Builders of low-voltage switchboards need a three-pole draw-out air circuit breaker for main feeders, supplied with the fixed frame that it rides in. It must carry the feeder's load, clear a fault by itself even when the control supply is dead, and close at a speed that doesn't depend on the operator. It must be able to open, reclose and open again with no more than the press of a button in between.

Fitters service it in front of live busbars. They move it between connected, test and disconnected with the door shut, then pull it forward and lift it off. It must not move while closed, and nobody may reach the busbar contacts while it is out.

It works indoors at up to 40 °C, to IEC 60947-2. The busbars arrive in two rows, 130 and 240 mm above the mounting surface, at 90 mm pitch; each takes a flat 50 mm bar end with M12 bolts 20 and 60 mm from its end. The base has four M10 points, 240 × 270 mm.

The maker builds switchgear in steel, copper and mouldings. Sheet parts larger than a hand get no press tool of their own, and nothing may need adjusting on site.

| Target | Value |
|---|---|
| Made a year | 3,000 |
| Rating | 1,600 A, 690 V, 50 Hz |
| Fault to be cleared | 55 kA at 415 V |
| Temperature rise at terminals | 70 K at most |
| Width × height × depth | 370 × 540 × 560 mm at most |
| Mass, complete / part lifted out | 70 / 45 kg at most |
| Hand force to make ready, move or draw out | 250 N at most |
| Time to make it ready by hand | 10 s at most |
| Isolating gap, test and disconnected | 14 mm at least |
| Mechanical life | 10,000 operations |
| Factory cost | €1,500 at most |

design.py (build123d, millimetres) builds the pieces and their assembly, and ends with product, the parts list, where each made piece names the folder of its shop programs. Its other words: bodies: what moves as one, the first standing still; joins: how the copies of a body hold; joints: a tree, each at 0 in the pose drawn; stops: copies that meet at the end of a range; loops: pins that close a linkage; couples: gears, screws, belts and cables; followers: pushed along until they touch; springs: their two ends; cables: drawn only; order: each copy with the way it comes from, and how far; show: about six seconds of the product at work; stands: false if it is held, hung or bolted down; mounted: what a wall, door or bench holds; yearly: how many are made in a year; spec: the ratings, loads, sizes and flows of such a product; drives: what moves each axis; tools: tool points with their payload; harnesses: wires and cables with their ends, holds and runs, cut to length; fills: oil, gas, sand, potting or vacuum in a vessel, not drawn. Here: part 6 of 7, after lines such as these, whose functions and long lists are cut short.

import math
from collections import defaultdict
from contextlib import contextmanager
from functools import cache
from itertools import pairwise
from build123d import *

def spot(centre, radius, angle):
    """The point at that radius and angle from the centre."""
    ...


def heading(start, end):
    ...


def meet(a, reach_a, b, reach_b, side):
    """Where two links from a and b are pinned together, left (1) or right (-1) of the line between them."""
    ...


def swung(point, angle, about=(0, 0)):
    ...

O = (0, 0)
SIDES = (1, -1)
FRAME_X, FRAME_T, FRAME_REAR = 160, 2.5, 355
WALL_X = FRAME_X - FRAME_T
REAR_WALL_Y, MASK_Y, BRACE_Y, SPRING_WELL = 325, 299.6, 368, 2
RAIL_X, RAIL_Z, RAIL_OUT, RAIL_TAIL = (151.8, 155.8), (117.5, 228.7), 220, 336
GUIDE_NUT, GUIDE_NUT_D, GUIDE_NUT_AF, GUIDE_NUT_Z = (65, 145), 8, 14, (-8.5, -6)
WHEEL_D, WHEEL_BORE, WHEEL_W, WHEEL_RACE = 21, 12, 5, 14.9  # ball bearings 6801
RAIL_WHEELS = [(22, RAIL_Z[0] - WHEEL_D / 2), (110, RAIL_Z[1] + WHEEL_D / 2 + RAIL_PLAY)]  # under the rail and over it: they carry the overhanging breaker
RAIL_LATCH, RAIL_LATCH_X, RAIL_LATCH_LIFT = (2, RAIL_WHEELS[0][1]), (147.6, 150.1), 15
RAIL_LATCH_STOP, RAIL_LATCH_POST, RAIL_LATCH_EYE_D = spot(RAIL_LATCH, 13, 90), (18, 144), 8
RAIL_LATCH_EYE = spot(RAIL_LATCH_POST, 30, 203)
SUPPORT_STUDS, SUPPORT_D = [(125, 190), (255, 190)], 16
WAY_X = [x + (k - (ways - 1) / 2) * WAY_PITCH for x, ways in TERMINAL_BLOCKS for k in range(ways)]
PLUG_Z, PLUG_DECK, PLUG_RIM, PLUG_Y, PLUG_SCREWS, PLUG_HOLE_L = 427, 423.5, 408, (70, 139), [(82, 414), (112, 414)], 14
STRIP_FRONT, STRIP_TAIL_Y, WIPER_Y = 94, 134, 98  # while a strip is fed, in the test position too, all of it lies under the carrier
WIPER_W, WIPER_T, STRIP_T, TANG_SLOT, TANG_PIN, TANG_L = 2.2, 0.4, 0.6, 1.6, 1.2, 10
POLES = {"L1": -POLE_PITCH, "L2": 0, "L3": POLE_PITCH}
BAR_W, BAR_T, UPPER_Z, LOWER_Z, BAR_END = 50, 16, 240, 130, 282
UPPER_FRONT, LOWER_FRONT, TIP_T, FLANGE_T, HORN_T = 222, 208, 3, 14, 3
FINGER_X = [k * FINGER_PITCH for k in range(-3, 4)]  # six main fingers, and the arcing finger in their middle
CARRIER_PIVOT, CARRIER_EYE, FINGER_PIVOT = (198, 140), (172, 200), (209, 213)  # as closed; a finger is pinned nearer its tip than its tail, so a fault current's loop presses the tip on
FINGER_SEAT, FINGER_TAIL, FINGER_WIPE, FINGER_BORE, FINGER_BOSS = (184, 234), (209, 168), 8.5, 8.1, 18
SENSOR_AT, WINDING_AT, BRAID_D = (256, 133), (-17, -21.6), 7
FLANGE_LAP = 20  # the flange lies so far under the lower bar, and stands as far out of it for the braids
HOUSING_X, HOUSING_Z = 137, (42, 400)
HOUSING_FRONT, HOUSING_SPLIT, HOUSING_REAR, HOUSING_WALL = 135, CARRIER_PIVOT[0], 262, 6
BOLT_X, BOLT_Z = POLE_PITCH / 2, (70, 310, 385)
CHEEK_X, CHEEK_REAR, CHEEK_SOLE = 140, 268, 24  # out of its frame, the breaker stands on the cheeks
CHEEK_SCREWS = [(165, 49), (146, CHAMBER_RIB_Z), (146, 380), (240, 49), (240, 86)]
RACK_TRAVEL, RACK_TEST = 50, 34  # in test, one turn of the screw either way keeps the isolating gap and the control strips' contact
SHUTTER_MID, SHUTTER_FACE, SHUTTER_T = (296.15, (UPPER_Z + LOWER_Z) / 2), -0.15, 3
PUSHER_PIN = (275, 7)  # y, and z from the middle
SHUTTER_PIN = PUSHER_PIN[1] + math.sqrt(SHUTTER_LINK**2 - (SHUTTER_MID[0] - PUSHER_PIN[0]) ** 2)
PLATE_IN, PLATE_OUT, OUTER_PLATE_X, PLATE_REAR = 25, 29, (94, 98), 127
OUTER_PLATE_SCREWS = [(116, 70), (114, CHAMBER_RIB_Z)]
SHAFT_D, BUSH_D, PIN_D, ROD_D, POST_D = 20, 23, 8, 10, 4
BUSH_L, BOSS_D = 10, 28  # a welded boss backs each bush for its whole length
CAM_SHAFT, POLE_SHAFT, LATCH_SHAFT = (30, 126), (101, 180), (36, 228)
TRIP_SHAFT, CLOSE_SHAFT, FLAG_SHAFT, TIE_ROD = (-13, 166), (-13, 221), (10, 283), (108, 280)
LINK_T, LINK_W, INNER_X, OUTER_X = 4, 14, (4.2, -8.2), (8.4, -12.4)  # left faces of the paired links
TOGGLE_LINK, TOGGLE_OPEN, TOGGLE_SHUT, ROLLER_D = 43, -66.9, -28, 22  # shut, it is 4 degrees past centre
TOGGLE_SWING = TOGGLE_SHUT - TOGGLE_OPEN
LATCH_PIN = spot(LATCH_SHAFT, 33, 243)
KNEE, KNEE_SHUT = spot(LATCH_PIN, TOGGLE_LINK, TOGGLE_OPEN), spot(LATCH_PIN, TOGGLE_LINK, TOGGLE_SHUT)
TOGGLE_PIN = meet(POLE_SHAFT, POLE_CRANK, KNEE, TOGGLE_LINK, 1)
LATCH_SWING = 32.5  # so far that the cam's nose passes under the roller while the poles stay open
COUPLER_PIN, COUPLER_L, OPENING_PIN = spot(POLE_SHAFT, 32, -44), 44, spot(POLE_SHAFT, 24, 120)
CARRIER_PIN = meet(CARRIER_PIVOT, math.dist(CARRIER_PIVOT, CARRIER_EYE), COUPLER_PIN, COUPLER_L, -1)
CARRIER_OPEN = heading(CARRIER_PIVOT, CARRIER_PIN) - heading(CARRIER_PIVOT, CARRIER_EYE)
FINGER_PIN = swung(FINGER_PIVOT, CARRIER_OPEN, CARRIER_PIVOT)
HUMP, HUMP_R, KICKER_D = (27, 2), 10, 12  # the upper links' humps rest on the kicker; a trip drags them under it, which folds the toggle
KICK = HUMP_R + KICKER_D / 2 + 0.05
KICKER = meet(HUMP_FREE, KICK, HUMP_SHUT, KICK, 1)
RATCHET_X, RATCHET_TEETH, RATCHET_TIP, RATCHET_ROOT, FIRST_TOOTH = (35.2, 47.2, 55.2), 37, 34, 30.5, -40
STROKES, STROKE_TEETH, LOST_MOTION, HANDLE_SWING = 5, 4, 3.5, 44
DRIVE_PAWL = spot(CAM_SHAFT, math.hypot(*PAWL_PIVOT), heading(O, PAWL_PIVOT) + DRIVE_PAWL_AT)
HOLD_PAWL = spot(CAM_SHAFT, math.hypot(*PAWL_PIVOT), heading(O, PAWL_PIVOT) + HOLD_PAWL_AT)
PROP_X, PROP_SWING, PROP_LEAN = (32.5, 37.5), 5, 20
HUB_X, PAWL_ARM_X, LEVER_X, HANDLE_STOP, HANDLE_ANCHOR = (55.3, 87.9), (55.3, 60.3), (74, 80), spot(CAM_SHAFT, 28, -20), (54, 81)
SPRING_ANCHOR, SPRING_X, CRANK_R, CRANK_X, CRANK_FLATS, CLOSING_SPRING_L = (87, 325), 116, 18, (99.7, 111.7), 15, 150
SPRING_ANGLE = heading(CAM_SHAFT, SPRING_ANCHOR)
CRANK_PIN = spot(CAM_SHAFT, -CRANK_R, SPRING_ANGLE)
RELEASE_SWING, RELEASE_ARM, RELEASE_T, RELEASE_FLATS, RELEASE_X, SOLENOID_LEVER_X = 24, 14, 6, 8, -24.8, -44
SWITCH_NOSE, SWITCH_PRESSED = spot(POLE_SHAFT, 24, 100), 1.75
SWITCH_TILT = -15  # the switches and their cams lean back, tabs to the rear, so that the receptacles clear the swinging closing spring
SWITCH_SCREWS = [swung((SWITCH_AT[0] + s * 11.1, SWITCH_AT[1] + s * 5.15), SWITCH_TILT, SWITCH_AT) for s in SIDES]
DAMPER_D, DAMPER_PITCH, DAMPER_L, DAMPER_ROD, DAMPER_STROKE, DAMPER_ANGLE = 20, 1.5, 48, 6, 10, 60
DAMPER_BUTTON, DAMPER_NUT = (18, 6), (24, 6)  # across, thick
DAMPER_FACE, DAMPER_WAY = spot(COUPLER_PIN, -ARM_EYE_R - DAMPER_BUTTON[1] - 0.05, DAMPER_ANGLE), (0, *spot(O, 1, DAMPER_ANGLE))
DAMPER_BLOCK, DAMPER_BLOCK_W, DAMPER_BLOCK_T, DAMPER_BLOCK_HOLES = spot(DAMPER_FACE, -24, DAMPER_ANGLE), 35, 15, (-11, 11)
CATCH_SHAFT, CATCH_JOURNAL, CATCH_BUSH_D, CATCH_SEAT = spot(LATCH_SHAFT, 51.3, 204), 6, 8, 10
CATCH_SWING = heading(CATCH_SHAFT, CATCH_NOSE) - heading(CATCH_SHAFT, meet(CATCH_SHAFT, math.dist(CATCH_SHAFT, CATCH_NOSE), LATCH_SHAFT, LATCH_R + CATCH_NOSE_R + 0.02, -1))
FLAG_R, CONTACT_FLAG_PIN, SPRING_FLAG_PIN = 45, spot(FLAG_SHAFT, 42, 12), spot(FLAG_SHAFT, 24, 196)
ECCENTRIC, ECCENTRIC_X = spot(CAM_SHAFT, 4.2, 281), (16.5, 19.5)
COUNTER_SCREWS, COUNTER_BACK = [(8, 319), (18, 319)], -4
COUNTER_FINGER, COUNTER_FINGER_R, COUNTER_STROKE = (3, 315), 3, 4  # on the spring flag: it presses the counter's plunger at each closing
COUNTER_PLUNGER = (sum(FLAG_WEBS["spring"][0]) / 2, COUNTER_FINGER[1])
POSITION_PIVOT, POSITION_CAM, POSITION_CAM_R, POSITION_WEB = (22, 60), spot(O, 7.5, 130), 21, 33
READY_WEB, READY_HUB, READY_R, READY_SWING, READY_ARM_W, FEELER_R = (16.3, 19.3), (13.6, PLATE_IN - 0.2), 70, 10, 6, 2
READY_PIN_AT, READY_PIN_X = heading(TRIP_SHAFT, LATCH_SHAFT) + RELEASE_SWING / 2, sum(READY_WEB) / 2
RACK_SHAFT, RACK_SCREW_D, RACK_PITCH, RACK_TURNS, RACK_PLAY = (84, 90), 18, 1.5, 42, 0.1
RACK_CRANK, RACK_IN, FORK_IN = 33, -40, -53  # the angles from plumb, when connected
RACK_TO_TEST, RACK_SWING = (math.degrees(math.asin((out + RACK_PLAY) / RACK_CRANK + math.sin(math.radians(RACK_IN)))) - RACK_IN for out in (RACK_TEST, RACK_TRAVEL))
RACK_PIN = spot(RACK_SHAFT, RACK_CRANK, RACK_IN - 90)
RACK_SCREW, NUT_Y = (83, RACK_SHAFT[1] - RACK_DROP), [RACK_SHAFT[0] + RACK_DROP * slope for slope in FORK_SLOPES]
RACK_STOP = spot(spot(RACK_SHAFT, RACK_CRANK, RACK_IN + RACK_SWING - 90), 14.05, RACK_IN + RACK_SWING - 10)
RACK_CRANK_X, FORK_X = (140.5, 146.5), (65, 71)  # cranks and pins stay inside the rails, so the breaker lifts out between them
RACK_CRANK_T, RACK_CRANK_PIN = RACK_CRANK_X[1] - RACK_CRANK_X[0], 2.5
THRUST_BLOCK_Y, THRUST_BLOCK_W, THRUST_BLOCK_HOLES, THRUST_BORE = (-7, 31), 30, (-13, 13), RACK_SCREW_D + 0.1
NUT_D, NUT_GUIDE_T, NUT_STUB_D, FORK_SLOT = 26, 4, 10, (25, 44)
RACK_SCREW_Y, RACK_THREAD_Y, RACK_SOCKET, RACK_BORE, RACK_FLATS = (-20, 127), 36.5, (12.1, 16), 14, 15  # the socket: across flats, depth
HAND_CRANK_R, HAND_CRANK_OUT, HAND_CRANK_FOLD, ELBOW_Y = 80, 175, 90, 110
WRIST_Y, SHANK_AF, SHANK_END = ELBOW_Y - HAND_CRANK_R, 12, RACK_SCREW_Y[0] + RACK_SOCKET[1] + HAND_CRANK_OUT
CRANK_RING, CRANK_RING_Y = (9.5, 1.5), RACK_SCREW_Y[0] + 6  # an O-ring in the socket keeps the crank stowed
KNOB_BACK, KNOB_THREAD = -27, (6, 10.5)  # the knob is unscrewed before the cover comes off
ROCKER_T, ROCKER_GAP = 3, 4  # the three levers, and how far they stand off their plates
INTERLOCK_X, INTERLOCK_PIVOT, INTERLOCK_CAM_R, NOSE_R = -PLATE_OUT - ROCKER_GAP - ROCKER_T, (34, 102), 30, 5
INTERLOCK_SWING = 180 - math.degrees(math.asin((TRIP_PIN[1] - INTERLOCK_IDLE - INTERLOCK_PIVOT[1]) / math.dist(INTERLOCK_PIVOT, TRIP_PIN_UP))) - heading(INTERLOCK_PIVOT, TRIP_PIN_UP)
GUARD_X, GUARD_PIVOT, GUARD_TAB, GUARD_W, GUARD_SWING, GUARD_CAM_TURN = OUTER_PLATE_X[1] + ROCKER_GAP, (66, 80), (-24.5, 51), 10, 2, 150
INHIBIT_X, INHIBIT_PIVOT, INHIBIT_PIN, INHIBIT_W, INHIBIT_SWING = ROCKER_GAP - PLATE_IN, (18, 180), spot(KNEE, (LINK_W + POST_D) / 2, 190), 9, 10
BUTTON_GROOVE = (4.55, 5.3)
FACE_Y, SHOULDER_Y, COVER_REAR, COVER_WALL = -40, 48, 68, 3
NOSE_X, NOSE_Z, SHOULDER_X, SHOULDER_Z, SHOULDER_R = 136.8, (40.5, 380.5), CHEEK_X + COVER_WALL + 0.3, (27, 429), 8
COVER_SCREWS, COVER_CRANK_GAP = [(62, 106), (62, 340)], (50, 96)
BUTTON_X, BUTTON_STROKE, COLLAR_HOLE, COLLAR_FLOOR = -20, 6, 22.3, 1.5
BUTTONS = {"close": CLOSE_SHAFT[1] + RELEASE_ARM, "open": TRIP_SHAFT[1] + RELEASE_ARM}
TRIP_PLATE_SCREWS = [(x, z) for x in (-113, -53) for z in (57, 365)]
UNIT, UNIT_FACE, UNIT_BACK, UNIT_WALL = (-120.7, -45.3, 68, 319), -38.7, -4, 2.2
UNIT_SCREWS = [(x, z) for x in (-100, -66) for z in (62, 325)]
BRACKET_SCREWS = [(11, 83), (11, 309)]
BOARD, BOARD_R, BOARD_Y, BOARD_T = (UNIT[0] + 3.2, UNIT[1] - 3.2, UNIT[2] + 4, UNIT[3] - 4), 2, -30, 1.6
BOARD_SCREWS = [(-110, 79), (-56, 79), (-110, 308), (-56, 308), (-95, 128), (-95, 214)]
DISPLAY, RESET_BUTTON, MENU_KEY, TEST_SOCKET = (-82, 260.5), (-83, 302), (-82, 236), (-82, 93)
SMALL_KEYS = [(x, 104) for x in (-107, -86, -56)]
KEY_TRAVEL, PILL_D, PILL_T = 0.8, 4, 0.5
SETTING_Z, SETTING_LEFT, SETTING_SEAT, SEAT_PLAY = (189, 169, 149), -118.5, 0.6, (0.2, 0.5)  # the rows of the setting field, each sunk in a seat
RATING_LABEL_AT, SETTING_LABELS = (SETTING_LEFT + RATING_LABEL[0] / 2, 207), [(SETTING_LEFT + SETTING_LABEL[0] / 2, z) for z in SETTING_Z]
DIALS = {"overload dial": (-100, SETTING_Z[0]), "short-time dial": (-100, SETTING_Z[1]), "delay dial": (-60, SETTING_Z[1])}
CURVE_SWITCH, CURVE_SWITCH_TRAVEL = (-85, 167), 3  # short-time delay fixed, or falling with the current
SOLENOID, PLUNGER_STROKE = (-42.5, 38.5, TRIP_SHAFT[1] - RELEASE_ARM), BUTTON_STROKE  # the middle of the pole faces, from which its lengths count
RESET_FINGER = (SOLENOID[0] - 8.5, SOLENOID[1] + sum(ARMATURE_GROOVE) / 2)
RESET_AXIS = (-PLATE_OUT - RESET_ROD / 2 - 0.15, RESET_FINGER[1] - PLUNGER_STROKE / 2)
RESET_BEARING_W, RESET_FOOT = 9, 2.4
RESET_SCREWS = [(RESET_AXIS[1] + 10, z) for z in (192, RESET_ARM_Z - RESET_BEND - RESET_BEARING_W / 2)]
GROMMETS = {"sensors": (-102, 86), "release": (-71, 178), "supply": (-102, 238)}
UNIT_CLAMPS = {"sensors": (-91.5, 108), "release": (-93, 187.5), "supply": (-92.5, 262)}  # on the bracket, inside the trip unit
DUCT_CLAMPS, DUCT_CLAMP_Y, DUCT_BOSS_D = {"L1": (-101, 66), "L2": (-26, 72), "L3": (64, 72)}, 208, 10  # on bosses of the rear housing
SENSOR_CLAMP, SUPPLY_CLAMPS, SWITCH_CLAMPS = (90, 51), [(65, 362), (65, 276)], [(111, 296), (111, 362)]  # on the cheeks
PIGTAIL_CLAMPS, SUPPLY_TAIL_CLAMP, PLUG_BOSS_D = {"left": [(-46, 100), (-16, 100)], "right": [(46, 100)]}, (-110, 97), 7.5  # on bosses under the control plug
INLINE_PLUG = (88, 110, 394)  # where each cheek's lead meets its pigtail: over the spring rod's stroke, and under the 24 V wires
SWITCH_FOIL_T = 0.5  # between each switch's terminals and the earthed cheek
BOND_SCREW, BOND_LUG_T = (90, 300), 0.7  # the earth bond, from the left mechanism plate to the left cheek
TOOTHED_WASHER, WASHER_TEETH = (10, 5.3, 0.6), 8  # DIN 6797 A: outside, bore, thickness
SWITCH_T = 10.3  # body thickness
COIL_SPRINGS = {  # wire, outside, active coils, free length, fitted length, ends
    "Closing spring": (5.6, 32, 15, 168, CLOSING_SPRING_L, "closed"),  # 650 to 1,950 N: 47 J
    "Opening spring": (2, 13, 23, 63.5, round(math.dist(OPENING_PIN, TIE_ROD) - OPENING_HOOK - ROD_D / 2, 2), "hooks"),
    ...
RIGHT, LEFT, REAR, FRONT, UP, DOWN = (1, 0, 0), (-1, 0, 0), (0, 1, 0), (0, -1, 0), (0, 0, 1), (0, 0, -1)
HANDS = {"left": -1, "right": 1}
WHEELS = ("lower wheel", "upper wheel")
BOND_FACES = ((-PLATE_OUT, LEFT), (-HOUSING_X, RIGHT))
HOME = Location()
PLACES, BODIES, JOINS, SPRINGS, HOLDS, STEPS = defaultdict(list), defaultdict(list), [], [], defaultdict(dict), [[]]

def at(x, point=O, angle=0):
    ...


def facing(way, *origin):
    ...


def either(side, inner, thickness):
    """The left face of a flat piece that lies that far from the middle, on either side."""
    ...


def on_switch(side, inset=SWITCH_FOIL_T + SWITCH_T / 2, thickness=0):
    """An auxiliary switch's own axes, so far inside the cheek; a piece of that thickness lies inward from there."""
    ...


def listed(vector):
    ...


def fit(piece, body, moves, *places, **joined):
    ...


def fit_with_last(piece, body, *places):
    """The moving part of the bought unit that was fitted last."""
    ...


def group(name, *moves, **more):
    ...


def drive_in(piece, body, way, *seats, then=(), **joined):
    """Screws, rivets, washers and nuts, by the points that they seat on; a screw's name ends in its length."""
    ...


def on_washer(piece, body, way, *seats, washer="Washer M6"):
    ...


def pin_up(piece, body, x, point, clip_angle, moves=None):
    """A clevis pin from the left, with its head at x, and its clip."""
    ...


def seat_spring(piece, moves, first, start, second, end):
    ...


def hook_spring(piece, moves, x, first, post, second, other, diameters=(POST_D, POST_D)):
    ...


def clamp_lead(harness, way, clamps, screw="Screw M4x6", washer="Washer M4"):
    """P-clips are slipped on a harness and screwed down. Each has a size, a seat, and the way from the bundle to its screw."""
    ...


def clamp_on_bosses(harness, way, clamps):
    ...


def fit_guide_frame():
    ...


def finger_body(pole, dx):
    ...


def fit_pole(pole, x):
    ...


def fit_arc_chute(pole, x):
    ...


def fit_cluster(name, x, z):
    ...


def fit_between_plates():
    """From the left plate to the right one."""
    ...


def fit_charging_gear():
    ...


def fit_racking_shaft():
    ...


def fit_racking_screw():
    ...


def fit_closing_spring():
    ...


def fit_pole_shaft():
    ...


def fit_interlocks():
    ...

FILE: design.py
def fit_cheeks():
    across = (0, *spot(O, 1, RACK_IN))
    for hand, side in HANDS.items():
        out, inward, face = (side, 0, 0), (-side, 0, 0), side * CHEEK_X
        switch = on_switch(side, SWITCH_FOIL_T, SWITCH_T).location
        with group(f"{hand} cheek", out, 30):
            cheek = fit("Cheek", "breaker", None, at(either(side, HOUSING_X, CHEEK_X - HOUSING_X)))
            drive_in("Support stud", "breaker", out, *[(face, *p) for p in SUPPORT_STUDS], weld=cheek)
            drive_in("Cheek boss", "breaker", out, (face, *POLE_SHAFT), weld=cheek)
            drive_in("Cheek boss", "breaker", inward, (side * HOUSING_X, *RACK_SHAFT), weld=cheek)
            drive_in("Bush", "breaker", inward, (side * HOUSING_X, *POLE_SHAFT), (face - side * BUSH_L, *RACK_SHAFT), press=cheek)
            drive_in("Dowel 8x12", "breaker", out, (side * (RACK_CRANK_X[1] - 12), *RACK_STOP), press=cheek)
            fit("Switch foil", "breaker", (inward, 10), on_switch(side, 0, SWITCH_FOIL_T).location)
            fit("Switch body", "breaker", (inward, 10), switch)
            fit_with_last("Switch plunger", f"{hand} switch", switch * Pos(0, -SWITCH_PRESSED, 0))
            drive_in("Pan screw M3x16", "breaker", inward, *[(side * (HOUSING_X - SWITCH_FOIL_T - SWITCH_T), *p) for p in SWITCH_SCREWS])
            clamp_lead(f"{hand} switch", inward, {name: (4, (side * HOUSING_X, *p), FRONT) for name, p in zip(("lower", "upper"), SWITCH_CLAMPS)})
        drive_in("Tapping screw 4.8x16", "breaker", out, *[(face, *p) for p in CHEEK_SCREWS])
        drive_in("Screw M5x12", "breaker", out, (face, *TIE_ROD))
        with group(f"{hand} racking crank", out, 20):
            crank = fit("Racking crank", "racking shaft", None, at(either(side, RACK_CRANK_X[0], RACK_CRANK_T), RACK_SHAFT, RACK_IN - 90))
            fit("Racking pin", "racking shaft", (out, 15), facing(out, side * RACK_CRANK_X[1], *RACK_PIN), weld=crank)
        fit("Spring pin 2.5x28", "racking shaft", (across, 35), facing(across, side * sum(RACK_CRANK_X) / 2, *spot(RACK_SHAFT, -14, RACK_IN)), press=crank + ["Racking shaft-1"])
    clamp_lead("sensors", RIGHT, {"cheek": (5, (-HOUSING_X, *SENSOR_CLAMP), DOWN)})
    for x, way in BOND_FACES:
        drive_in("Toothed washer M5", "breaker", way, (x, *BOND_SCREW))
    for x, way in BOND_FACES:
        drive_in("Screw M5x6", "breaker", way, (x + way[0] * (TOOTHED_WASHER[2] + BOND_LUG_T), *BOND_SCREW))


def fit_control_plug():
    with group("control plug", UP, 25):
        plug = fit("Control plug", "breaker", None, HOME)
        fit("Contact strip", "breaker", (UP, 15), *[at(x) for x in WAY_X], press=plug)
        for hand, screws in PIGTAIL_CLAMPS.items():
            clamp_on_bosses(f"{hand} pigtail", DOWN, {name: (4, (*p, PLUG_RIM), FRONT) for name, p in zip(("outer", "inner"), screws)})
        clamp_on_bosses("supply", DOWN, {"boss": (3, (*SUPPLY_TAIL_CLAMP, PLUG_RIM), RIGHT)})
    for side in HANDS.values():
        drive_in("Tapping screw 4.8x16", "breaker", (side, 0, 0), *[(side * CHEEK_X, *p) for p in PLUG_SCREWS])
    clamp_lead("supply", RIGHT, {name: (3, (-HOUSING_X, *p), FRONT) for name, p in zip(("upper", "lower"), SUPPLY_CLAMPS)})


def on_front(y, *points):
    return [(x, y, z) for x, z in points]


def fit_trip_unit():
    bracket = fit("Trip unit bracket", "breaker", (FRONT, 70), HOME)
    drive_in("Grommet", "breaker", FRONT, *on_front(UNIT_BACK, *GROMMETS.values()), snap=bracket)
    drive_in("Screw M4x6", "breaker", LEFT, *[(-PLATE_OUT - 2, *p) for p in BRACKET_SCREWS])
    for harness, size, leg in (("sensors", 5, RIGHT), ("release", 3, UP), ("supply", 3, RIGHT)):
        clamp_lead(harness, FRONT, {"unit": (size, *on_front(UNIT_BACK, UNIT_CLAMPS[harness]), leg)})
    with group("trip unit", FRONT, 45):
        case = fit("Trip unit case", "breaker", None, HOME)
        for piece, centres in (("Rating label", [RATING_LABEL_AT]), ("Setting label", SETTING_LABELS), ("Dial plate", DIALS.values())):
            fit(piece, "breaker", (FRONT, 5), *map(Pos, on_front(UNIT_FACE + SETTING_SEAT, *centres)), glue=case)
        with group("trip board", REAR, 55):
            board = fit("Trip board", "breaker", None, at(0, (BOARD_Y + BOARD_T, 0), 90))
            fit("Display", "breaker", (FRONT, 5), Pos(*on_front(BOARD_Y, DISPLAY)), solder=board)
            fit("Test socket", "breaker", (FRONT, 10), Pos(*on_front(BOARD_Y, TEST_SOCKET)), solder=board)
            for name, dial in DIALS.items():
                fit("Dial body", "breaker", (FRONT, 10), Pos(*on_front(BOARD_Y, dial)), solder=board)
                fit_with_last("Dial rotor", name, Pos(*on_front(BOARD_Y, dial)))
            fit("Slider body", "breaker", (FRONT, 10), Pos(*on_front(BOARD_Y, CURVE_SWITCH)), solder=board)
            fit_with_last("Slider knob", "curve switch", Pos(*on_front(BOARD_Y, CURVE_SWITCH)))
            for piece, keys in (("Keypad", SMALL_KEYS), ("Menu key", [MENU_KEY])):
                with group(piece.lower(), FRONT, 12):
                    mat = fit(piece, "breaker", None, Pos(0, BOARD_Y, 0), glue=board)
                    fit("Key pill", "breaker", (REAR, 5), *[facing(FRONT, *seat) for seat in on_front(BOARD_Y - KEY_TRAVEL, *keys)], glue=mat)
        drive_in("Tapping screw 2.9x6.5", "breaker", REAR, *on_front(BOARD_Y + BOARD_T, *BOARD_SCREWS))
        fit("Socket cap", "breaker", (FRONT, 10), Pos(*on_front(BOARD_Y, TEST_SOCKET)), press=["Test socket-1"])
    drive_in("Screw M4x6", "breaker", FRONT, *on_front(UNIT_BACK - 3, *UNIT_SCREWS))
    fit("Reset button", "reset button", (FRONT, 85), Pos(*on_front(0, RESET_BUTTON)))
    fit("Reset crank", "reset crank", (UP, 12, LEFT, 10, UP, 180), HOME)
    fit("Reset bearing", "breaker", (LEFT, 15), *[Pos(0, 0, z) for _, z in RESET_SCREWS])
    drive_in("Screw M4x6", "breaker", LEFT, *[(-PLATE_OUT - RESET_FOOT, *p) for p in RESET_SCREWS])


def fit_cover():
    with group("front cover", FRONT, 115):
        cover = fit("Front cover", "breaker", None, HOME)
        fit("Window pane", "breaker", (REAR, 105), Pos(0, FACE_Y + COVER_WALL, 0), glue=cover)
        for name, z in BUTTONS.items():
            fit(f"{name.title()} collar", "breaker", (FRONT, 20), Pos(BUTTON_X, FACE_Y, z), glue=cover)
            seat_spring("Button spring", (FRONT, 20), "breaker", (BUTTON_X, FACE_Y + 2.5, z), f"{name} button", (BUTTON_X, FACE_Y - 11.5, z))
            fit("Push button", f"{name} button", (FRONT, 40), Pos(BUTTON_X, FACE_Y, z))
            fit("Clip 6", f"{name} button", (RIGHT, 12), Plane((BUTTON_X, FACE_Y + BUTTON_GROOVE[0] + 0.025, z), x_dir=LEFT, z_dir=REAR).location)
        fit("Trip plate", "breaker", (FRONT, 20), HOME)
        drive_in("Black screw 2.9x9.5", "breaker", FRONT, *on_front(FACE_Y - 1, *TRIP_PLATE_SCREWS))
    for side in HANDS.values():
        drive_in("Screw M4x8", "breaker", (side, 0, 0), *[(side * SHOULDER_X, *p) for p in COVER_SCREWS])
    fit("Crank knob", "crank grip", (FRONT, 20), Pos(*on_front(0, RACK_SCREW)))


def fit_breaker():
    bolts = [(s * BOLT_X, z) for z in BOLT_Z for s in SIDES]
    fit("Rear housing", "breaker", None, HOME)
    for pole, x in POLES.items():
        fit_pole(pole, x)
    clamps = {"L3": (3, DOWN), "L2": (4, DOWN), "L1": (5, Vector(DOWN) + Vector(RIGHT))}  # the last one aims the harness down, toward the window
    clamp_on_bosses("sensors", FRONT, {f"{pole} clip": (size, *on_front(DUCT_CLAMP_Y, DUCT_CLAMPS[pole]), leg) for pole, (size, leg) in clamps.items()})
    fit("Front housing", "breaker", (FRONT, 95), HOME)
    with group("mechanism", FRONT, 50):
        fit_between_plates()
        fit_racking_shaft()
        fit_charging_gear()
        fit_racking_screw()
        fit_interlocks()
        fit_pole_shaft()
    fit("Bolt sleeve", "breaker", (REAR, 130), *[facing(FRONT, *seat) for seat in on_front(HOUSING_REAR - 0.5, *bolts[2:])])
    on_washer("Cap screw M6x140", "breaker", REAR, *on_front(HOUSING_REAR, *bolts), washer="Large washer M6")
    on_washer("Nut M6", "breaker", FRONT, *on_front(HOUSING_FRONT, *bolts[4:]), washer="Large washer M6")
    drive_in("Nut M6", "breaker", FRONT, *on_front(HOUSING_FRONT - 4, *bolts[:2]), then=(DOWN, 40))
    drive_in("Nut M6", "breaker", FRONT, *on_front(HOUSING_FRONT - 4, *bolts[2:4]))
    drive_in("Tapping screw 6.3x19", "breaker", FRONT, *on_front(HOUSING_FRONT - 4, *OUTER_PLATE_SCREWS))
    fit_closing_spring()
    for pole, x in POLES.items():
        pin_up("Short pin", "pole shaft", x + INNER_X[1], COUPLER_PIN, 90, None if x else (LEFT, 55, FRONT, 10, DOWN, 130))
        fit_arc_chute(pole, x)
        fit_cluster(f"{pole} lower cluster", x, LOWER_Z)
        fit_cluster(f"{pole} upper cluster", x, UPPER_Z)
    fit_cheeks()
    fit_control_plug()
    fit_trip_unit()
    fit_cover()


def fit_rail(hand, side):
    out, inward, face, latch = (side, 0, 0), (-side, 0, 0), side * RAIL_X[0], f"{hand} rail latch"
    middle = side * sum(RAIL_LATCH_X) / 2 + side * 0.4
    with group(f"{hand} rail", REAR, RACK_TRAVEL, DOWN, 27, out, 20):
        rail = fit("Rail", "rails", None, at(either(side, RAIL_X[0], RAIL_X[1] - RAIL_X[0])))
        fit("Guide nut", "frame", (inward, 10), facing(out, side * WALL_X, *GUIDE_NUT) * Rot(0, 0, 30))
        drive_in("Grooved pin 4x8", "rails", inward, (side * RAIL_X[1], *RAIL_LATCH_STOP), press=rail)
        drive_in("Spring post 4x10", "rails", inward, (middle, *RAIL_LATCH_POST), press=rail)
        drive_in("Washer M6", "rails", inward, (face, *RAIL_LATCH))
        fit("Rail latch", latch, (inward, 10), at(either(side, RAIL_LATCH_X[0], RAIL_LATCH_X[1] - RAIL_LATCH_X[0]), RAIL_LATCH))
        drive_in("Shoulder screw", "rails", inward, (face, *RAIL_LATCH))
        hook_spring("Return spring", (inward, 15), middle, "rails", RAIL_LATCH_POST, latch, RAIL_LATCH_EYE, (POST_D, RAIL_LATCH_EYE_D))


def fit_all():
    fit_guide_frame()
    with group("breaker on its rails", FRONT, 360):
        fit_breaker()
        for hand, side in HANDS.items():
            fit_rail(hand, side)
    for side in HANDS.values():
        drive_in("Screw M5x8", "frame", (side, 0, 0), (side * FRAME_X, *GUIDE_NUT))


fit_all()


# ---------------------------------------------------------------- product


def made(material, finish, *names, **more):
    return {name: {"folder": name.lower().replace(" ", "_"), "material": material, "finish": finish, **more} for name in names}


def bought(name, what, material, finish, grams, **more):
    return {name: {"bought": what, "material": material, "finish": finish, "grams": grams, **more}}


def thread(male, d, pitch, start, end):
    return [{"male": male, "d": d, "pitch": pitch, "from": start, "to": end}]


def knob_thread(male):
    return thread(male, KNOB_THREAD[0], 1, [0, KNOB_BACK, 0], [0, KNOB_BACK - KNOB_THREAD[1], 0])


STANDARDS = {"Cap screw": "ISO4762", "Screw": "ISO7380", "Pan screw": "ISO7045", "Tapping screw": "TAPPING", "Nut": "ISO4032", "Washer": "ISO7089", "Clip": "DIN6799", "Rivet": "RIVET", "Dowel": "ISO2338", "Clinch stud": "STUD"}
SWITCH, DIAL = "snap-action microswitch V3, plunger, 10 A 250 V, tabs 4.8", "rotary coding switch 10 x 10, ten detents, 24 V 0.1 A"
SLIDER = "slide switch 9 x 4.4, two detents, 24 V 0.1 A"
COUNTER = "five-digit mechanical stroke counter, plunger stroke 4, return spring 2 N"
DAMPER = "hydraulic shock absorber M20 x 1.5, stroke 10, 20 J, steel button 18, return spring 8 N"
CLAMP = "nylon P-clip {} mm, 10 wide, M4, black, heat-stabilised"
PIECES = {
    **made("galvanised steel DX51D", "zinc steel", "Left side plate", "Right side plate", "Floor pan", "Cross member", "Shutter link", "Trip unit bracket", "Flag link"),
    **made("mild steel S235", "zinc steel", "Rail", "Rail latch", "Shutter pusher", "Left mechanism plate", "Right mechanism plate", "Outer plate", "Spring seat", "Cheek", "Interlock lever", "Crank guard", "Inhibit lever", "Cam sleeve"),
    **made("mild steel S235", "zinc steel", "Plate boss", "Cheek boss", "Earth clamp"),
    **made("mild steel S235", "zinc steel", "Damper block", threads=thread(False, DAMPER_D, DAMPER_PITCH, [0, 0, -DAMPER_BLOCK_T / 2], [0, 0, DAMPER_BLOCK_T / 2])),
    **made("cold-heading steel C10C", "zinc steel", "Guide nut", "Pivot sleeve"),
    **made("structural steel S355", "zinc steel", "Cam plate", "Pole shaft", "Pole arm", "Switch cam", "Handle hub", "Pawl arm", "Handle lever", "Spring rod"),
    **made("structural steel S355", "zinc steel", "Racking shaft", "Racking fork", "Nut guide", "Racking crank", "Racking pin", "Position cam", "Support stud"),
    **made("steel DC01", "nickel steel", "Splitter", "Arc runner", "Arcing horn"),
    **made("cold-heading steel C10C", "nickel steel", "Solenoid yoke", "Solenoid core", "Armature", "Pole piece"),
    **made("magnet NdFeB", "nickel steel", "Holding magnet"),
    **made("stainless steel 303", "stainless steel", "Solenoid plunger"),
    **made("free-cutting steel 11SMnPb30", "zinc steel", "Plate spacer", "Tie rod", "Flag shaft", "Latch hub", "Crank stop"),
    **made("steel C45", "blackened steel", "Pawl rod", "Latch shaft", "Spring crank", "Spring trunnion", "Crank arm"),
    **made("sintered steel", "blackened steel", "Ratchet wheel", "Release lever"),
    **made("cold-heading steel C10C", "blackened steel", "Pawl stud", set=True),
    **made("cold-heading steel C10C", "zinc steel", "Wheel stud", set=True),
    **made("steel C45", "blackened steel", "Racking screw", threads=thread(True, RACK_SCREW_D, RACK_PITCH, [0, RACK_THREAD_Y, 0], [0, RACK_SCREW_Y[1], 0])),
    **made("alloy steel 42CrMo4", "blackened steel", "Cam shaft", "Crank pin", "Kicker", "Catch shaft", "Crank shank"),
    **made("alloy steel 42CrMo4", "blackened steel", "Crank grip", threads=knob_thread(True)),
    **made("bolt steel 23MnB4", "blackened steel", "Short pin", "Flag pin", "Long pin", "Catch pin"),
    **made("case-hardening steel 16MnCr5", "blackened steel", "Closing cam", "Pawl", "Toggle link", "Upper link", "Roller", "Trip latch", "Trip catch", "Catch roller", "Closing prop", "Trip shaft", "Close shaft"),
    **made("brass C360", "brass", "Thrust block"),
    **made("brass C360", "brass", "Racking nut", threads=thread(False, RACK_SCREW_D, RACK_PITCH, [0, -NUT_D / 2, 0], [0, NUT_D / 2, 0])),
    **made("spring steel", "steel", *COIL_SPRINGS),
    **made("aluminium A380", "aluminium", "Cluster cage"),
    **made("stainless steel 304", "stainless steel", "Bar angle", "Solenoid bracket", "Reset crank"),
    **made("aluminium 6061-T6", "aluminium", "Cluster spacer"),
    **made("copper ETP", "silver", "Blade", "Upper bar", "Lower bar", "Braid flange", "Contact finger", "Arcing finger", "Cluster finger"),
    **made("silver contact AgNi", "silver", "Moving tip"),
    **made("silver contact AgSnO2", "silver", "Fixed tip"),
    **made("tungsten-copper contact", "#9c8478 steel", "Arcing tip", "Horn tip"),
    **made("phosphor bronze", "silver", "Control contact", flexible=True),
    **made("beryllium copper", "silver", "Earth leaf", flexible=True),
    **made("brass C260", "silver", "Contact strip"),
    **made("copper winding", "copper", "Rogowski coil", "Supply winding", "Solenoid coil"),
    **made("nickel-iron strip", "steel", "Sensor core", "Core bar"),
    **made("BMC", "#4d5558 plastic", "Front housing", "Rear housing", "Contact carrier", "Chute body", "Chute baffle"),
    **made("BMC", "#dcd8d6 plastic", "Chute lid"),
    **made("BMC", "#8b9492 plastic", "Rear wall"),
    **made("G10 laminate", "#b9c08a plastic", "Coupler"),
    **made("PC V0", "#8f9996 plastic", "Lower shutter plate", "Upper shutter plate"),
    **made("PC V0", "black plastic", "Switch foil"),
    **made("PC", "clear", "Window pane"),
    **made("PA6-GF30 V0", "#ebe8e4 plastic", "Terminal carrier"),
    **made("PA6-GF30 V0", "#cfcad6 plastic", "End cap"),
    **made("PA6-GF30 V0", "black plastic", "Control plug", "Sensor case", "Sensor lid", "Rogowski former", "Solenoid bobbin", "Supply bobbin"),
    **made("PA6-GF30", "#6b7885 plastic", "Handle grip"),
    **made("PA6-GF30", "#6b7885 plastic", "Crank knob", threads=knob_thread(False)),
    **made("acetal (POM)", "white plastic", "Eccentric", "Charge link", "Ready flag", "Contact flag", "Spring flag", "Interlock cam", "Reset bearing"),
    **made("acetal (POM)", "#c8505a plastic", "Position flag"),
    **made("PC-ABS V0", "#76889a plastic", "Front cover"),
    **made("PC-ABS V0", "#8fa3b3 plastic", "Trip plate", "Trip unit case"),
    **made("PC-ABS V0", "black plastic", "Close collar"),
    **made("PC-ABS V0", "#d9d9dc plastic", "Push button"),
    **made("PC-ABS V0", "#4a1c34 plastic", "Reset button"),
    **made("ABS", "chrome", "Open collar"),
    **made("PC", "#e8f4fa plastic", "Rating label", "Setting label"),
    **made("PC-ABS V0", "#c3d6e6 plastic", "Dial plate"),
    **made("silicone", "#dcecf6 rubber", "Menu key"),
    **made("silicone", "#66777a rubber", "Keypad", "Socket cap"),
    **made("FR4", "green plastic", "Trip board"),
    **{name: {"bought": f"{STANDARDS[kind]} {size}", "finish": "zinc steel"} for name in PLACES for kind, _, size in [name.rpartition(" ")] if kind in STANDARDS and not size.isalpha()},
    "Black screw 2.9x9.5": {"bought": "TAPPING 2.9x9.5", "finish": "blackened steel"},
    "Crank ring": {"bought": "ORING {}x{}".format(*CRANK_RING)},
    **{f"Wheel {ring} ring": {"bought": "BEARING 6801"} for ring in ("inner", "outer")},
    **bought("Damper case", DAMPER, "steel", "blackened steel", 80, threads=thread(True, DAMPER_D, DAMPER_PITCH, [0, 0, 0], [0, 0, -DAMPER_L])),
    **bought("Damper rod", DAMPER, "steel", "steel", 16),
    **bought("Damper nut", "shock absorber's lock nut M20 x 1.5, 24 across flats", "steel", "zinc steel", 10, threads=thread(False, DAMPER_D, DAMPER_PITCH, [0, 0, 0], [0, 0, DAMPER_NUT[1]])),
    **bought("Catch bush", "wrapped PTFE composite bush 6 x 8 x 4", "steel", "bronze", 0.6),
    **bought("Stop pin", "hardened dowel pin ISO 8734 8 x 24", "steel", "steel", 9.4),
    **bought("Dowel 8x75", "hardened dowel pin ISO 8734 8 x 75", "steel", "steel", 29.5),
    **bought("Rod bush", "wrapped composite bush 12 x 14 x 8", "steel", "bronze", 2.4),
    **bought("Bolt sleeve", "glass-epoxy insulating tube 7.4 x 6.1 x 126", "G10 laminate", "#b9c08a plastic", 3.2),
    **bought("Key pill", "conductive carbon-silicone contact pill 4 x 0.5", "silicone", "black rubber", 0.01),
    **bought("Spring pin 2.5x28", "spring pin ISO 8752 2.5 x 28", "spring steel", "blackened steel", 0.7),
    **bought("Grooved pin 4x8", "grooved pin ISO 8740 4 x 8", "steel", "zinc steel", 0.8),
    **bought("Large washer M3", "large washer ISO 7093 3.2 x 9 x 0.8", "steel", "zinc steel", 0.35),
    **bought("Large washer M6", "large washer ISO 7093 6.4 x 18 x 1.6", "steel", "zinc steel", 2.8),
    **bought("Conical washer M6", "conical spring washer DIN 6796 6.4 x 14 x 1.5", "spring steel", "zinc steel", 1.4),
    **bought("Spring pin 4x22", "spring pin ISO 8752 4 x 22", "spring steel", "blackened steel", 1.3),
    **bought("Spring pin 4x24", "spring pin ISO 8752 4 x 24", "spring steel", "blackened steel", 1.4),
    **bought("Spring pin 4x32", "spring pin ISO 8752 4 x 32", "spring steel", "blackened steel", 1.9),
    **bought("Spring post 4x10", "grooved pin with neck DIN 1469 4 x 10", "steel", "zinc steel", 0.9),
    **bought("Spring post 4x16", "grooved pin with neck DIN 1469 4 x 16", "steel", "zinc steel", 1.5),
    **bought("Grooved pin 4x12", "grooved pin ISO 8740 4 x 12", "steel", "zinc steel", 1.2),
    **bought("Sensor header", "JST XA header B04B-XASK-1, 4 ways at 2.5, latching, 250 V 3 A", "PA6-GF30 V0", "white plastic", 0.5),
    **bought("Toothed washer M5", "toothed lock washer DIN 6797 A 5.3 x 10 x 0.6", "spring steel", "zinc steel", 0.2),
    **bought("Drive stud 4x10", "grooved pin with round head ISO 8746 4 x 10", "steel", "zinc steel", 1.4),
    **bought("Shoulder screw", "low-head shoulder screw 6 x 4.4, M5", "steel", "zinc steel", 2.9, threads=thread(True, 5, 0.8, [0, 0, 0], [0, 0, -3.5])),
    **bought("Grommet", "rubber grommet for a 20 mm hole, 20 x 15, 2 mm panel", "rubber", "black rubber", 1.99, flexible=True),
    **bought("Cable clamp 3", CLAMP.format(3), "PA6", "black plastic", 0.5, flexible=True),
    **bought("Cable clamp 4", CLAMP.format(4), "PA6", "black plastic", 0.55, flexible=True),
    **bought("Cable clamp 5", CLAMP.format(5), "PA6", "black plastic", 0.6, flexible=True),
    **bought("Key", "parallel key DIN 6885 A 6 x 6 x 20", "steel", "steel", 5.3),
    **bought("Circlip ring", "shaft circlip DIN 471 20 x 1.2, groove 19 x 1.3", "spring steel", "blackened steel", 1.3, flexible=True),
    **bought("Bush", "flanged composite bush 20 x 23 x 11.5, flange 30", "steel", "bronze", 12),
    **bought("Terminal block", "plug-in spring terminal block, 16 ways at 4.2, 250 V 6 A", "PA6", "#e6e3e1 plastic", 70),
    **bought("Short terminal block", "plug-in spring terminal block, 4 ways at 4.2, 250 V 6 A", "PA6", "#e6e3e1 plastic", 18),
    **bought("Switch body", SWITCH, "PBT", "black plastic", 6.1),
    **bought("Switch plunger", SWITCH, "PBT", "red plastic", 0.1),
    **bought("Dial body", DIAL, "PBT", "grey plastic", 0.6),
    **bought("Dial rotor", DIAL, "PBT", "#e8f4fa plastic", 0.2),
    **bought("Slider body", SLIDER, "PBT", "black plastic", 0.4),
    **bought("Slider knob", SLIDER, "PBT", "#c9dcee plastic", 0.06),
    **bought("Display", "LCD glass 36 x 29 with pins, 3.3 V 1 mW", "glass", "#41682f plastic", 8),
    **bought("Test socket", "shrouded board socket, 20 ways at 2.54, 50 V 1 A", "PBT", "#66777a plastic", 4),
    **bought("Counter", COUNTER, "ABS", "#c9c9cc plastic", 21),
    **bought("Counter plunger", COUNTER, "steel", "steel", 1),
}


def hinge(body, on, x, point, axis=RIGHT, **more):
    return {"name": body, "type": "hinge", "on": on, "moves": body, "at": [x, *point], "axis": list(axis), **more}


def slide(body, on, x, point, axis, **more):
    return {**hinge(body, on, x, point, axis, **more), "type": "slide"}


def loop(first, second, x, point, **more):
    return {"between": [first, second], "at": [x, *point], "axis": list(RIGHT), **more}


def follows(joint, copy, other, toward=None):
    return {"joint": joint, "between": [copy, other], **({"toward": toward} if toward else {"pushed": True})}


LATCHED = {"latch": 0}
HELD_OPEN = {**LATCHED, "upper links": 0, "trip shaft": -RELEASE_SWING}
DISCONNECTED = {**HELD_OPEN, "racking shaft": RACK_SWING, "breaker": RACK_TRAVEL}
CONTACTS = {"arcing finger": ("Arcing tip", 1, "Horn tip"), "fingers": ("Moving tip", len(FINGER_X) - 1, "Fixed tip")}  # the arcing pair makes first and breaks last
FINGERS_FREE = {f"{pole} {name}": 0 for pole in POLES for name in CONTACTS}
PULLED = {"hand crank": HAND_CRANK_OUT}
UNFOLDED = {"crank arm": HAND_CRANK_FOLD, "crank grip": HAND_CRANK_FOLD}
UNLATCHED = {f"{hand} rail latch": RAIL_LATCH_LIFT for hand in HANDS}

def toggle_at(latch):
    """The upper links' angle on the latch, with the poles open and the latch that far from home."""
    pin = swung(LATCH_PIN, latch, LATCH_SHAFT)
    return heading(pin, meet(pin, TOGGLE_LINK, TOGGLE_PIN, TOGGLE_LINK, -1)) - TOGGLE_OPEN - latch


def toggle_kicked(latch):
    """The same angle while their humps bear on the kicker."""
    pin = swung(LATCH_PIN, latch, LATCH_SHAFT)
    return heading(pin, meet(pin, math.hypot(*HUMP), KICKER, KICK, -1)) - heading(O, HUMP) - TOGGLE_OPEN - latch


JOINTS = [
    *[hinge(f"{hand} rail latch", "rails", side * sum(RAIL_LATCH_X) / 2, RAIL_LATCH, range=[0, RAIL_LATCH_LIFT]) for hand, side in HANDS.items()],
    *[hinge(f"{hand} {name}", "frame", side * (RAIL_X[0] + WHEEL_W / 2), wheel) for hand, side in HANDS.items() for name, wheel in zip(WHEELS, RAIL_WHEELS)],
    slide("breaker", "rails", 0, SUPPORT_STUDS[0], FRONT, range=[0, RACK_TRAVEL], lifts_off=True),
    hinge("racking screw", "breaker", RACK_SCREW[0], (THRUST_BLOCK_Y[0], RACK_SCREW[1]), FRONT),
    slide("hand crank", "racking screw", RACK_SCREW[0], (RACK_SCREW_Y[0], RACK_SCREW[1]), FRONT, range=[0, HAND_CRANK_OUT]),
    hinge("crank arm", "hand crank", RACK_SCREW[0], (ELBOW_Y, RACK_SCREW[1]), LEFT, range=[0, HAND_CRANK_FOLD], after=PULLED, holds_by="hand"),
    hinge("crank grip", "crank arm", RACK_SCREW[0], (WRIST_Y, RACK_SCREW[1]), range=[0, HAND_CRANK_FOLD], after=PULLED, holds_by="hand"),
    slide("racking nut", "breaker", RACK_SCREW[0], (NUT_Y[0], RACK_SCREW[1]), REAR),
    hinge("position flag", "breaker", 35, POSITION_PIVOT, range=[-14, 2]),
    hinge("interlock lever", "breaker", INTERLOCK_X + ROCKER_T / 2, INTERLOCK_PIVOT, range=[-INTERLOCK_SWING - 0.2, 0.2]),
    slide("pushers", "frame", 0, (REAR_WALL_Y, SHUTTER_MID[1]), FRONT, range=[-2, RACK_TRAVEL], after=DISCONNECTED),
    *[slide(f"{name} shutter", "frame", 0, SHUTTER_MID, way) for name, way in (("lower", UP), ("upper", DOWN))],
    *[hinge(f"{name} shutter links", "pushers", 0, (PUSHER_PIN[0], SHUTTER_MID[1] + up * PUSHER_PIN[1])) for name, up in (("lower", -1), ("upper", 1))],
    slide("plunger", "breaker", SOLENOID[0], SOLENOID[1:], FRONT, range=[0, PLUNGER_STROKE], after=LATCHED),
    *[slide(f"{name} button", "breaker", BUTTON_X, (FACE_Y, z), REAR, range=[0, BUTTON_STROKE], after=LATCHED) for name, z in BUTTONS.items()],
    slide("reset button", "breaker", RESET_BUTTON[0], (UNIT_BACK, RESET_BUTTON[1]), FRONT),
    hinge("reset crank", "breaker", RESET_AXIS[0], (RESET_AXIS[1], RESET_SCREWS[0][1]), UP),
    *[hinge(name, "breaker", x, (BOARD_Y, z), REAR, holds_by=[f"Dial rotor-{k + 1}", f"Dial body-{k + 1}"]) for k, (name, (x, z)) in enumerate(DIALS.items())],
    slide("curve switch", "breaker", CURVE_SWITCH[0], (BOARD_Y, CURVE_SWITCH[1]), UP, range=[0, CURVE_SWITCH_TRAVEL], after=LATCHED, holds_by=["Slider knob-1", "Slider body-1"]),
    hinge("cam", "breaker", 0, CAM_SHAFT, after={**LATCHED, "close button": BUTTON_STROKE, "prop": -PROP_SWING, "upper links": TOGGLE_SWING}),
    hinge("handle", "breaker", sum(HUB_X) / 2, CAM_SHAFT, range=[0, HANDLE_SWING]),
    hinge("drive pawl", "handle", RATCHET_X[1] + 4, DRIVE_PAWL, range=[-8, 8]),
    hinge("hold pawl", "breaker", RATCHET_X[1] + 4, HOLD_PAWL, range=[-12, 3]),
    hinge("trunnion", "breaker", SPRING_X, SPRING_ANCHOR),
    slide("spring rod", "trunnion", SPRING_X, SPRING_ANCHOR, (0, *spot(O, 1, SPRING_ANGLE))),
    hinge("prop", "breaker", sum(PROP_X) / 2, LATCH_SHAFT, range=[-PROP_SWING, 0], after={"close button": BUTTON_STROKE}),
    hinge("close shaft", "breaker", 0, CLOSE_SHAFT, range=[-RELEASE_SWING, 0]),
    hinge("trip shaft", "breaker", 0, TRIP_SHAFT, range=[-RELEASE_SWING - 1, 0]),
    hinge("catch", "breaker", 0, CATCH_SHAFT, range=[-CATCH_SWING - 0.5, 0], after={**LATCHED, "trip shaft": -RELEASE_SWING}),
    hinge("latch", "breaker", 0, LATCH_SHAFT),  # the toggle and the kicker end its swing
    hinge("upper links", "latch", 0, LATCH_PIN, range=[0, toggle_at(-LATCH_SWING)], after={"trip shaft": -RELEASE_SWING}, holds_by="load"),  # closes the poles; further on, the latch gives way
    hinge("lower links", "upper links", 0, KNEE),
    hinge("pole shaft", "breaker", 0, POLE_SHAFT),
    *[hinge(f"{pole} coupler", "pole shaft", x, COUPLER_PIN) for pole, x in POLES.items()],
    *[hinge(f"{pole} carrier", "breaker", x, CARRIER_PIVOT) for pole, x in POLES.items()],
    *[hinge(f"{pole} {name}", f"{pole} carrier", x, FINGER_PIN, range=[0, FINGER_WIPE + 1]) for pole, x in POLES.items() for name in CONTACTS],
    slide("damper", "breaker", 0, DAMPER_FACE, DAMPER_WAY, range=[0, DAMPER_STROKE]),
    hinge("crank guard", "breaker", GUARD_X + ROCKER_T / 2, GUARD_PIVOT, range=[-GUARD_SWING, 0.2]),
    hinge("inhibit lever", "breaker", INHIBIT_X + ROCKER_T / 2, INHIBIT_PIVOT, range=[-1, INHIBIT_SWING], after={**LATCHED, "upper links": TOGGLE_SWING}),
    hinge("flag link", "pole shaft", INNER_X[1] - 1.2, OPENING_PIN),
    hinge("contact flag", "breaker", -12, FLAG_SHAFT),
    hinge("charge link", "cam", 21, ECCENTRIC),
    hinge("spring flag", "breaker", 12, FLAG_SHAFT),
    slide("counter", "breaker", COUNTER_PLUNGER[0], (COUNTER_BACK, COUNTER_PLUNGER[1]), REAR, range=[0, COUNTER_STROKE]),
    hinge("ready flag", "breaker", READY_PIN_X, LATCH_SHAFT, range=[-READY_SWING, 0.5]),
    *[slide(f"{hand} switch", "breaker", on_switch(side).origin.X, swung(spot(SWITCH_NOSE, 11, 90), SWITCH_TILT, POLE_SHAFT), on_switch(side).y_dir, range=[SWITCH_PRESSED - 2.2, SWITCH_PRESSED]) for hand, side in HANDS.items()],
    hinge("racking shaft", "breaker", 0, RACK_SHAFT, range=[0, RACK_SWING], after={**HELD_OPEN, **PULLED, **UNFOLDED}, holds_by=["Racking nut-1", "Racking screw-1"]),
    slide("rails", "frame", 0, GUIDE_NUT, FRONT, range=[0, RAIL_OUT], after={**DISCONNECTED, **UNLATCHED}),
]

LOOPS = [
    loop("racking shaft", "racking nut", sum(FORK_X) / 2, (NUT_Y[0], RACK_SCREW[1]), type="slot", along=[0, *spot(O, 1, FORK_IN - 90)]),
    *[loop(f"{name} shutter links", f"{name} shutter", 0, (SHUTTER_MID[0], SHUTTER_MID[1] + up * SHUTTER_PIN)) for name, up in (("lower", -1), ("upper", 1))],
    loop("spring rod", "cam", SPRING_X, CRANK_PIN),
    loop("lower links", "pole shaft", 0, TOGGLE_PIN),
    *[loop(f"{pole} coupler", f"{pole} carrier", x, CARRIER_PIN) for pole, x in POLES.items()],
    loop("flag link", "contact flag", INNER_X[1] - 1.2, CONTACT_FLAG_PIN),
    loop("charge link", "spring flag", 21, SPRING_FLAG_PIN),
]

COUPLES = [
    {"follows": "racking screw", "drive": "racking nut", "ratio": 360 / RACK_PITCH, "between": ["Racking screw-1", "Racking nut-1"]},
    {"follows": "reset crank", "drive": "plunger", "ratio": math.degrees(1 / math.dist(RESET_AXIS, RESET_FINGER)), "between": ["Reset crank-1", "Armature-1"]},
    {"follows": "reset button", "drive": "reset crank", "ratio": math.radians(RESET_AXIS[0] - RESET_BUTTON[0]), "between": ["Reset button-1", "Reset crank-1"]},
]

FOLLOWERS = [
    follows("breaker", "Racking pin-2", "Cam plate-2"),
    follows("pushers", "Shutter pusher-2", "Cheek-2"),
    follows("position flag", "Position flag-1", "Position cam-1", 1),
    follows("interlock lever", "Interlock lever-1", "Interlock cam-1", 1),
    follows("hold pawl", "Pawl-1", "Ratchet wheel-1", 1),
    follows("drive pawl", "Pawl-2", "Ratchet wheel-1", 1),
    follows("close shaft", "Release lever-2", "Push button-1", 1),
    follows("trip shaft", "Release lever-1", "Push button-2"),
    follows("trip shaft", "Release lever-3", "Solenoid plunger-1"),
    follows("trip shaft", "Grooved pin 4x12-1", "Interlock lever-1"),
    follows("upper links", "Roller-1", "Closing cam-1"),
    follows("latch", "Upper link-1", "Kicker-1"),
    follows("catch", "Catch roller-1", "Trip latch-1", 1),
    follows("inhibit lever", "Grooved pin 4x12-2", "Toggle link-2"),
    {"joint": "ready flag", "between": ["Ready flag-1", "Eccentric-1", "Spring pin 4x32-1", "Toggle link-1"], "toward": -1},
    follows("crank guard", "Crank guard-1", "Switch cam-1", -1),
    *[follows(f"{pole} {name}", f"{moving}-{count * k + 1}", f"{fixed}-{k + 1}") for k, pole in enumerate(POLES) for name, (moving, count, fixed) in CONTACTS.items()],
    follows("damper", "Damper rod-1", "Pole arm-1", 1),
    follows("counter", "Counter plunger-1", "Spring flag-1", 1),
    *[follows(f"{hand} switch", f"Switch plunger-{k + 1}", f"Switch cam-{k + 2}", 1) for k, hand in enumerate(HANDS)],
]


STOPS = [
    {"joint": joint, "at": value, "between": [copy, other]}
    for joint, values, copy, other in (
        ("rails", (0, RAIL_OUT), "Rail-2", "Guide nut-2"),
        *[(f"{hand} rail latch", (0, RAIL_LATCH_LIFT), f"Rail latch-{k + 1}", f"Grooved pin 4x8-{k + 1}") for k, hand in enumerate(HANDS)],
        ("breaker", (0, RACK_TRAVEL), "Support stud-3", "Rail-2"),
        ("racking shaft", (0, RACK_SWING), "Racking nut-1", "Outer plate-1"),
        ("hand crank", (0,), "Crank grip-1", "Racking screw-1"),
        ("hand crank", (HAND_CRANK_OUT,), "Crank stop-1", "Racking screw-1"),
        ("crank arm", (0, HAND_CRANK_FOLD), "Crank arm-1", "Crank shank-1"),
        ("crank grip", (0, HAND_CRANK_FOLD), "Crank grip-1", "Crank arm-1"),
        ("handle", (0,), "Dowel 8x24-1", "Outer plate-1"),
        ("handle", (HANDLE_SWING,), "Handle lever-1", "Pawl rod-1"),
        ("ready flag", (-READY_SWING,), "Ready flag-1", "Kicker-1"),
        ("plunger", (0,), "Pole piece-1", "Solenoid core-1"),
        ("plunger", (PLUNGER_STROKE,), "Armature-1", "Solenoid bracket-2"),
    )
    for value in values
]


def braids():
    """Bare flexible links of the main contacts: two to a finger, welded to its tail and to the flange under the lower bar, with 48 between the welds."""
    down = [0, *spot(O, 1, CARRIER_OPEN - FINGER_WIPE - 90)]
    for pole, x in POLES.items():
        for off in (-BRAID_D / 2, BRAID_D / 2):
            tail = swung(swung((FINGER_TAIL[0] + off, FINGER_TAIL[1]), -FINGER_WIPE, FINGER_PIVOT), CARRIER_OPEN, CARRIER_PIVOT)
            end = (LOWER_FRONT - FLANGE_LAP / 2 + off, LOWER_Z - BAR_T / 2)
            for dx in FINGER_X:
                yield {"d": BRAID_D, "finish": "copper", "through": [[finger_body(pole, dx), [x + dx, *tail], down], ["breaker", [x + dx, *end], list(DOWN)]]}


def wire_end(copy, by, point, out, row=None, **more):
    return {"on": copy, "by": by, "at": listed(point), "out": listed(out), **({"row": listed(row)} if row else {}), **more}


def board_end(ref, **more):
    return {"board": "Trip board-1", "ref": ref, **more}


def strip_tails(ways):
    """Each wire is lap-soldered to its strip's tail, between two barriers, and sleeved with heat-shrink."""
    return {f"way {way}": wire_end(f"Contact strip-{way}", "solder", (WAY_X[way - 1], STRIP_TAIL_Y, PLUG_DECK - TANG_L), DOWN) for way in ways}


def inline_plug(side, out, mate):
    x, y, z = INLINE_PLUG
    return {"by": "Mini-Fit 1x3", "at": [side * x, y, z], "out": [out, 0, 0], "row": list(REAR), "mates": f"{mate}.plug", "after": "@control plug", "body": "breaker"}


def laid(cover, *via, **more):
    """A run: ends and holds in turn, each with the free length to the next and the points that it is led by."""
    return {"via": [listed(v) if isinstance(v, tuple) else v for v in via], **({"cover": cover} if cover else {}), **more}


def sensor_wires(pole):
    """Pin, net, colour and amps: a twisted pair for the Rogowski coil, and one in the pole's colour for the supply winding."""
    colour = {"L1": "brown", "L2": "black", "L3": "grey"}[pole]
    return [(1, f"{pole}_RATE", "white", 0.001), (2, "VMID", "violet", 0.001), (3, f"{pole}_A", colour, 0.21), (4, f"{pole}_B", colour, 0.21)]
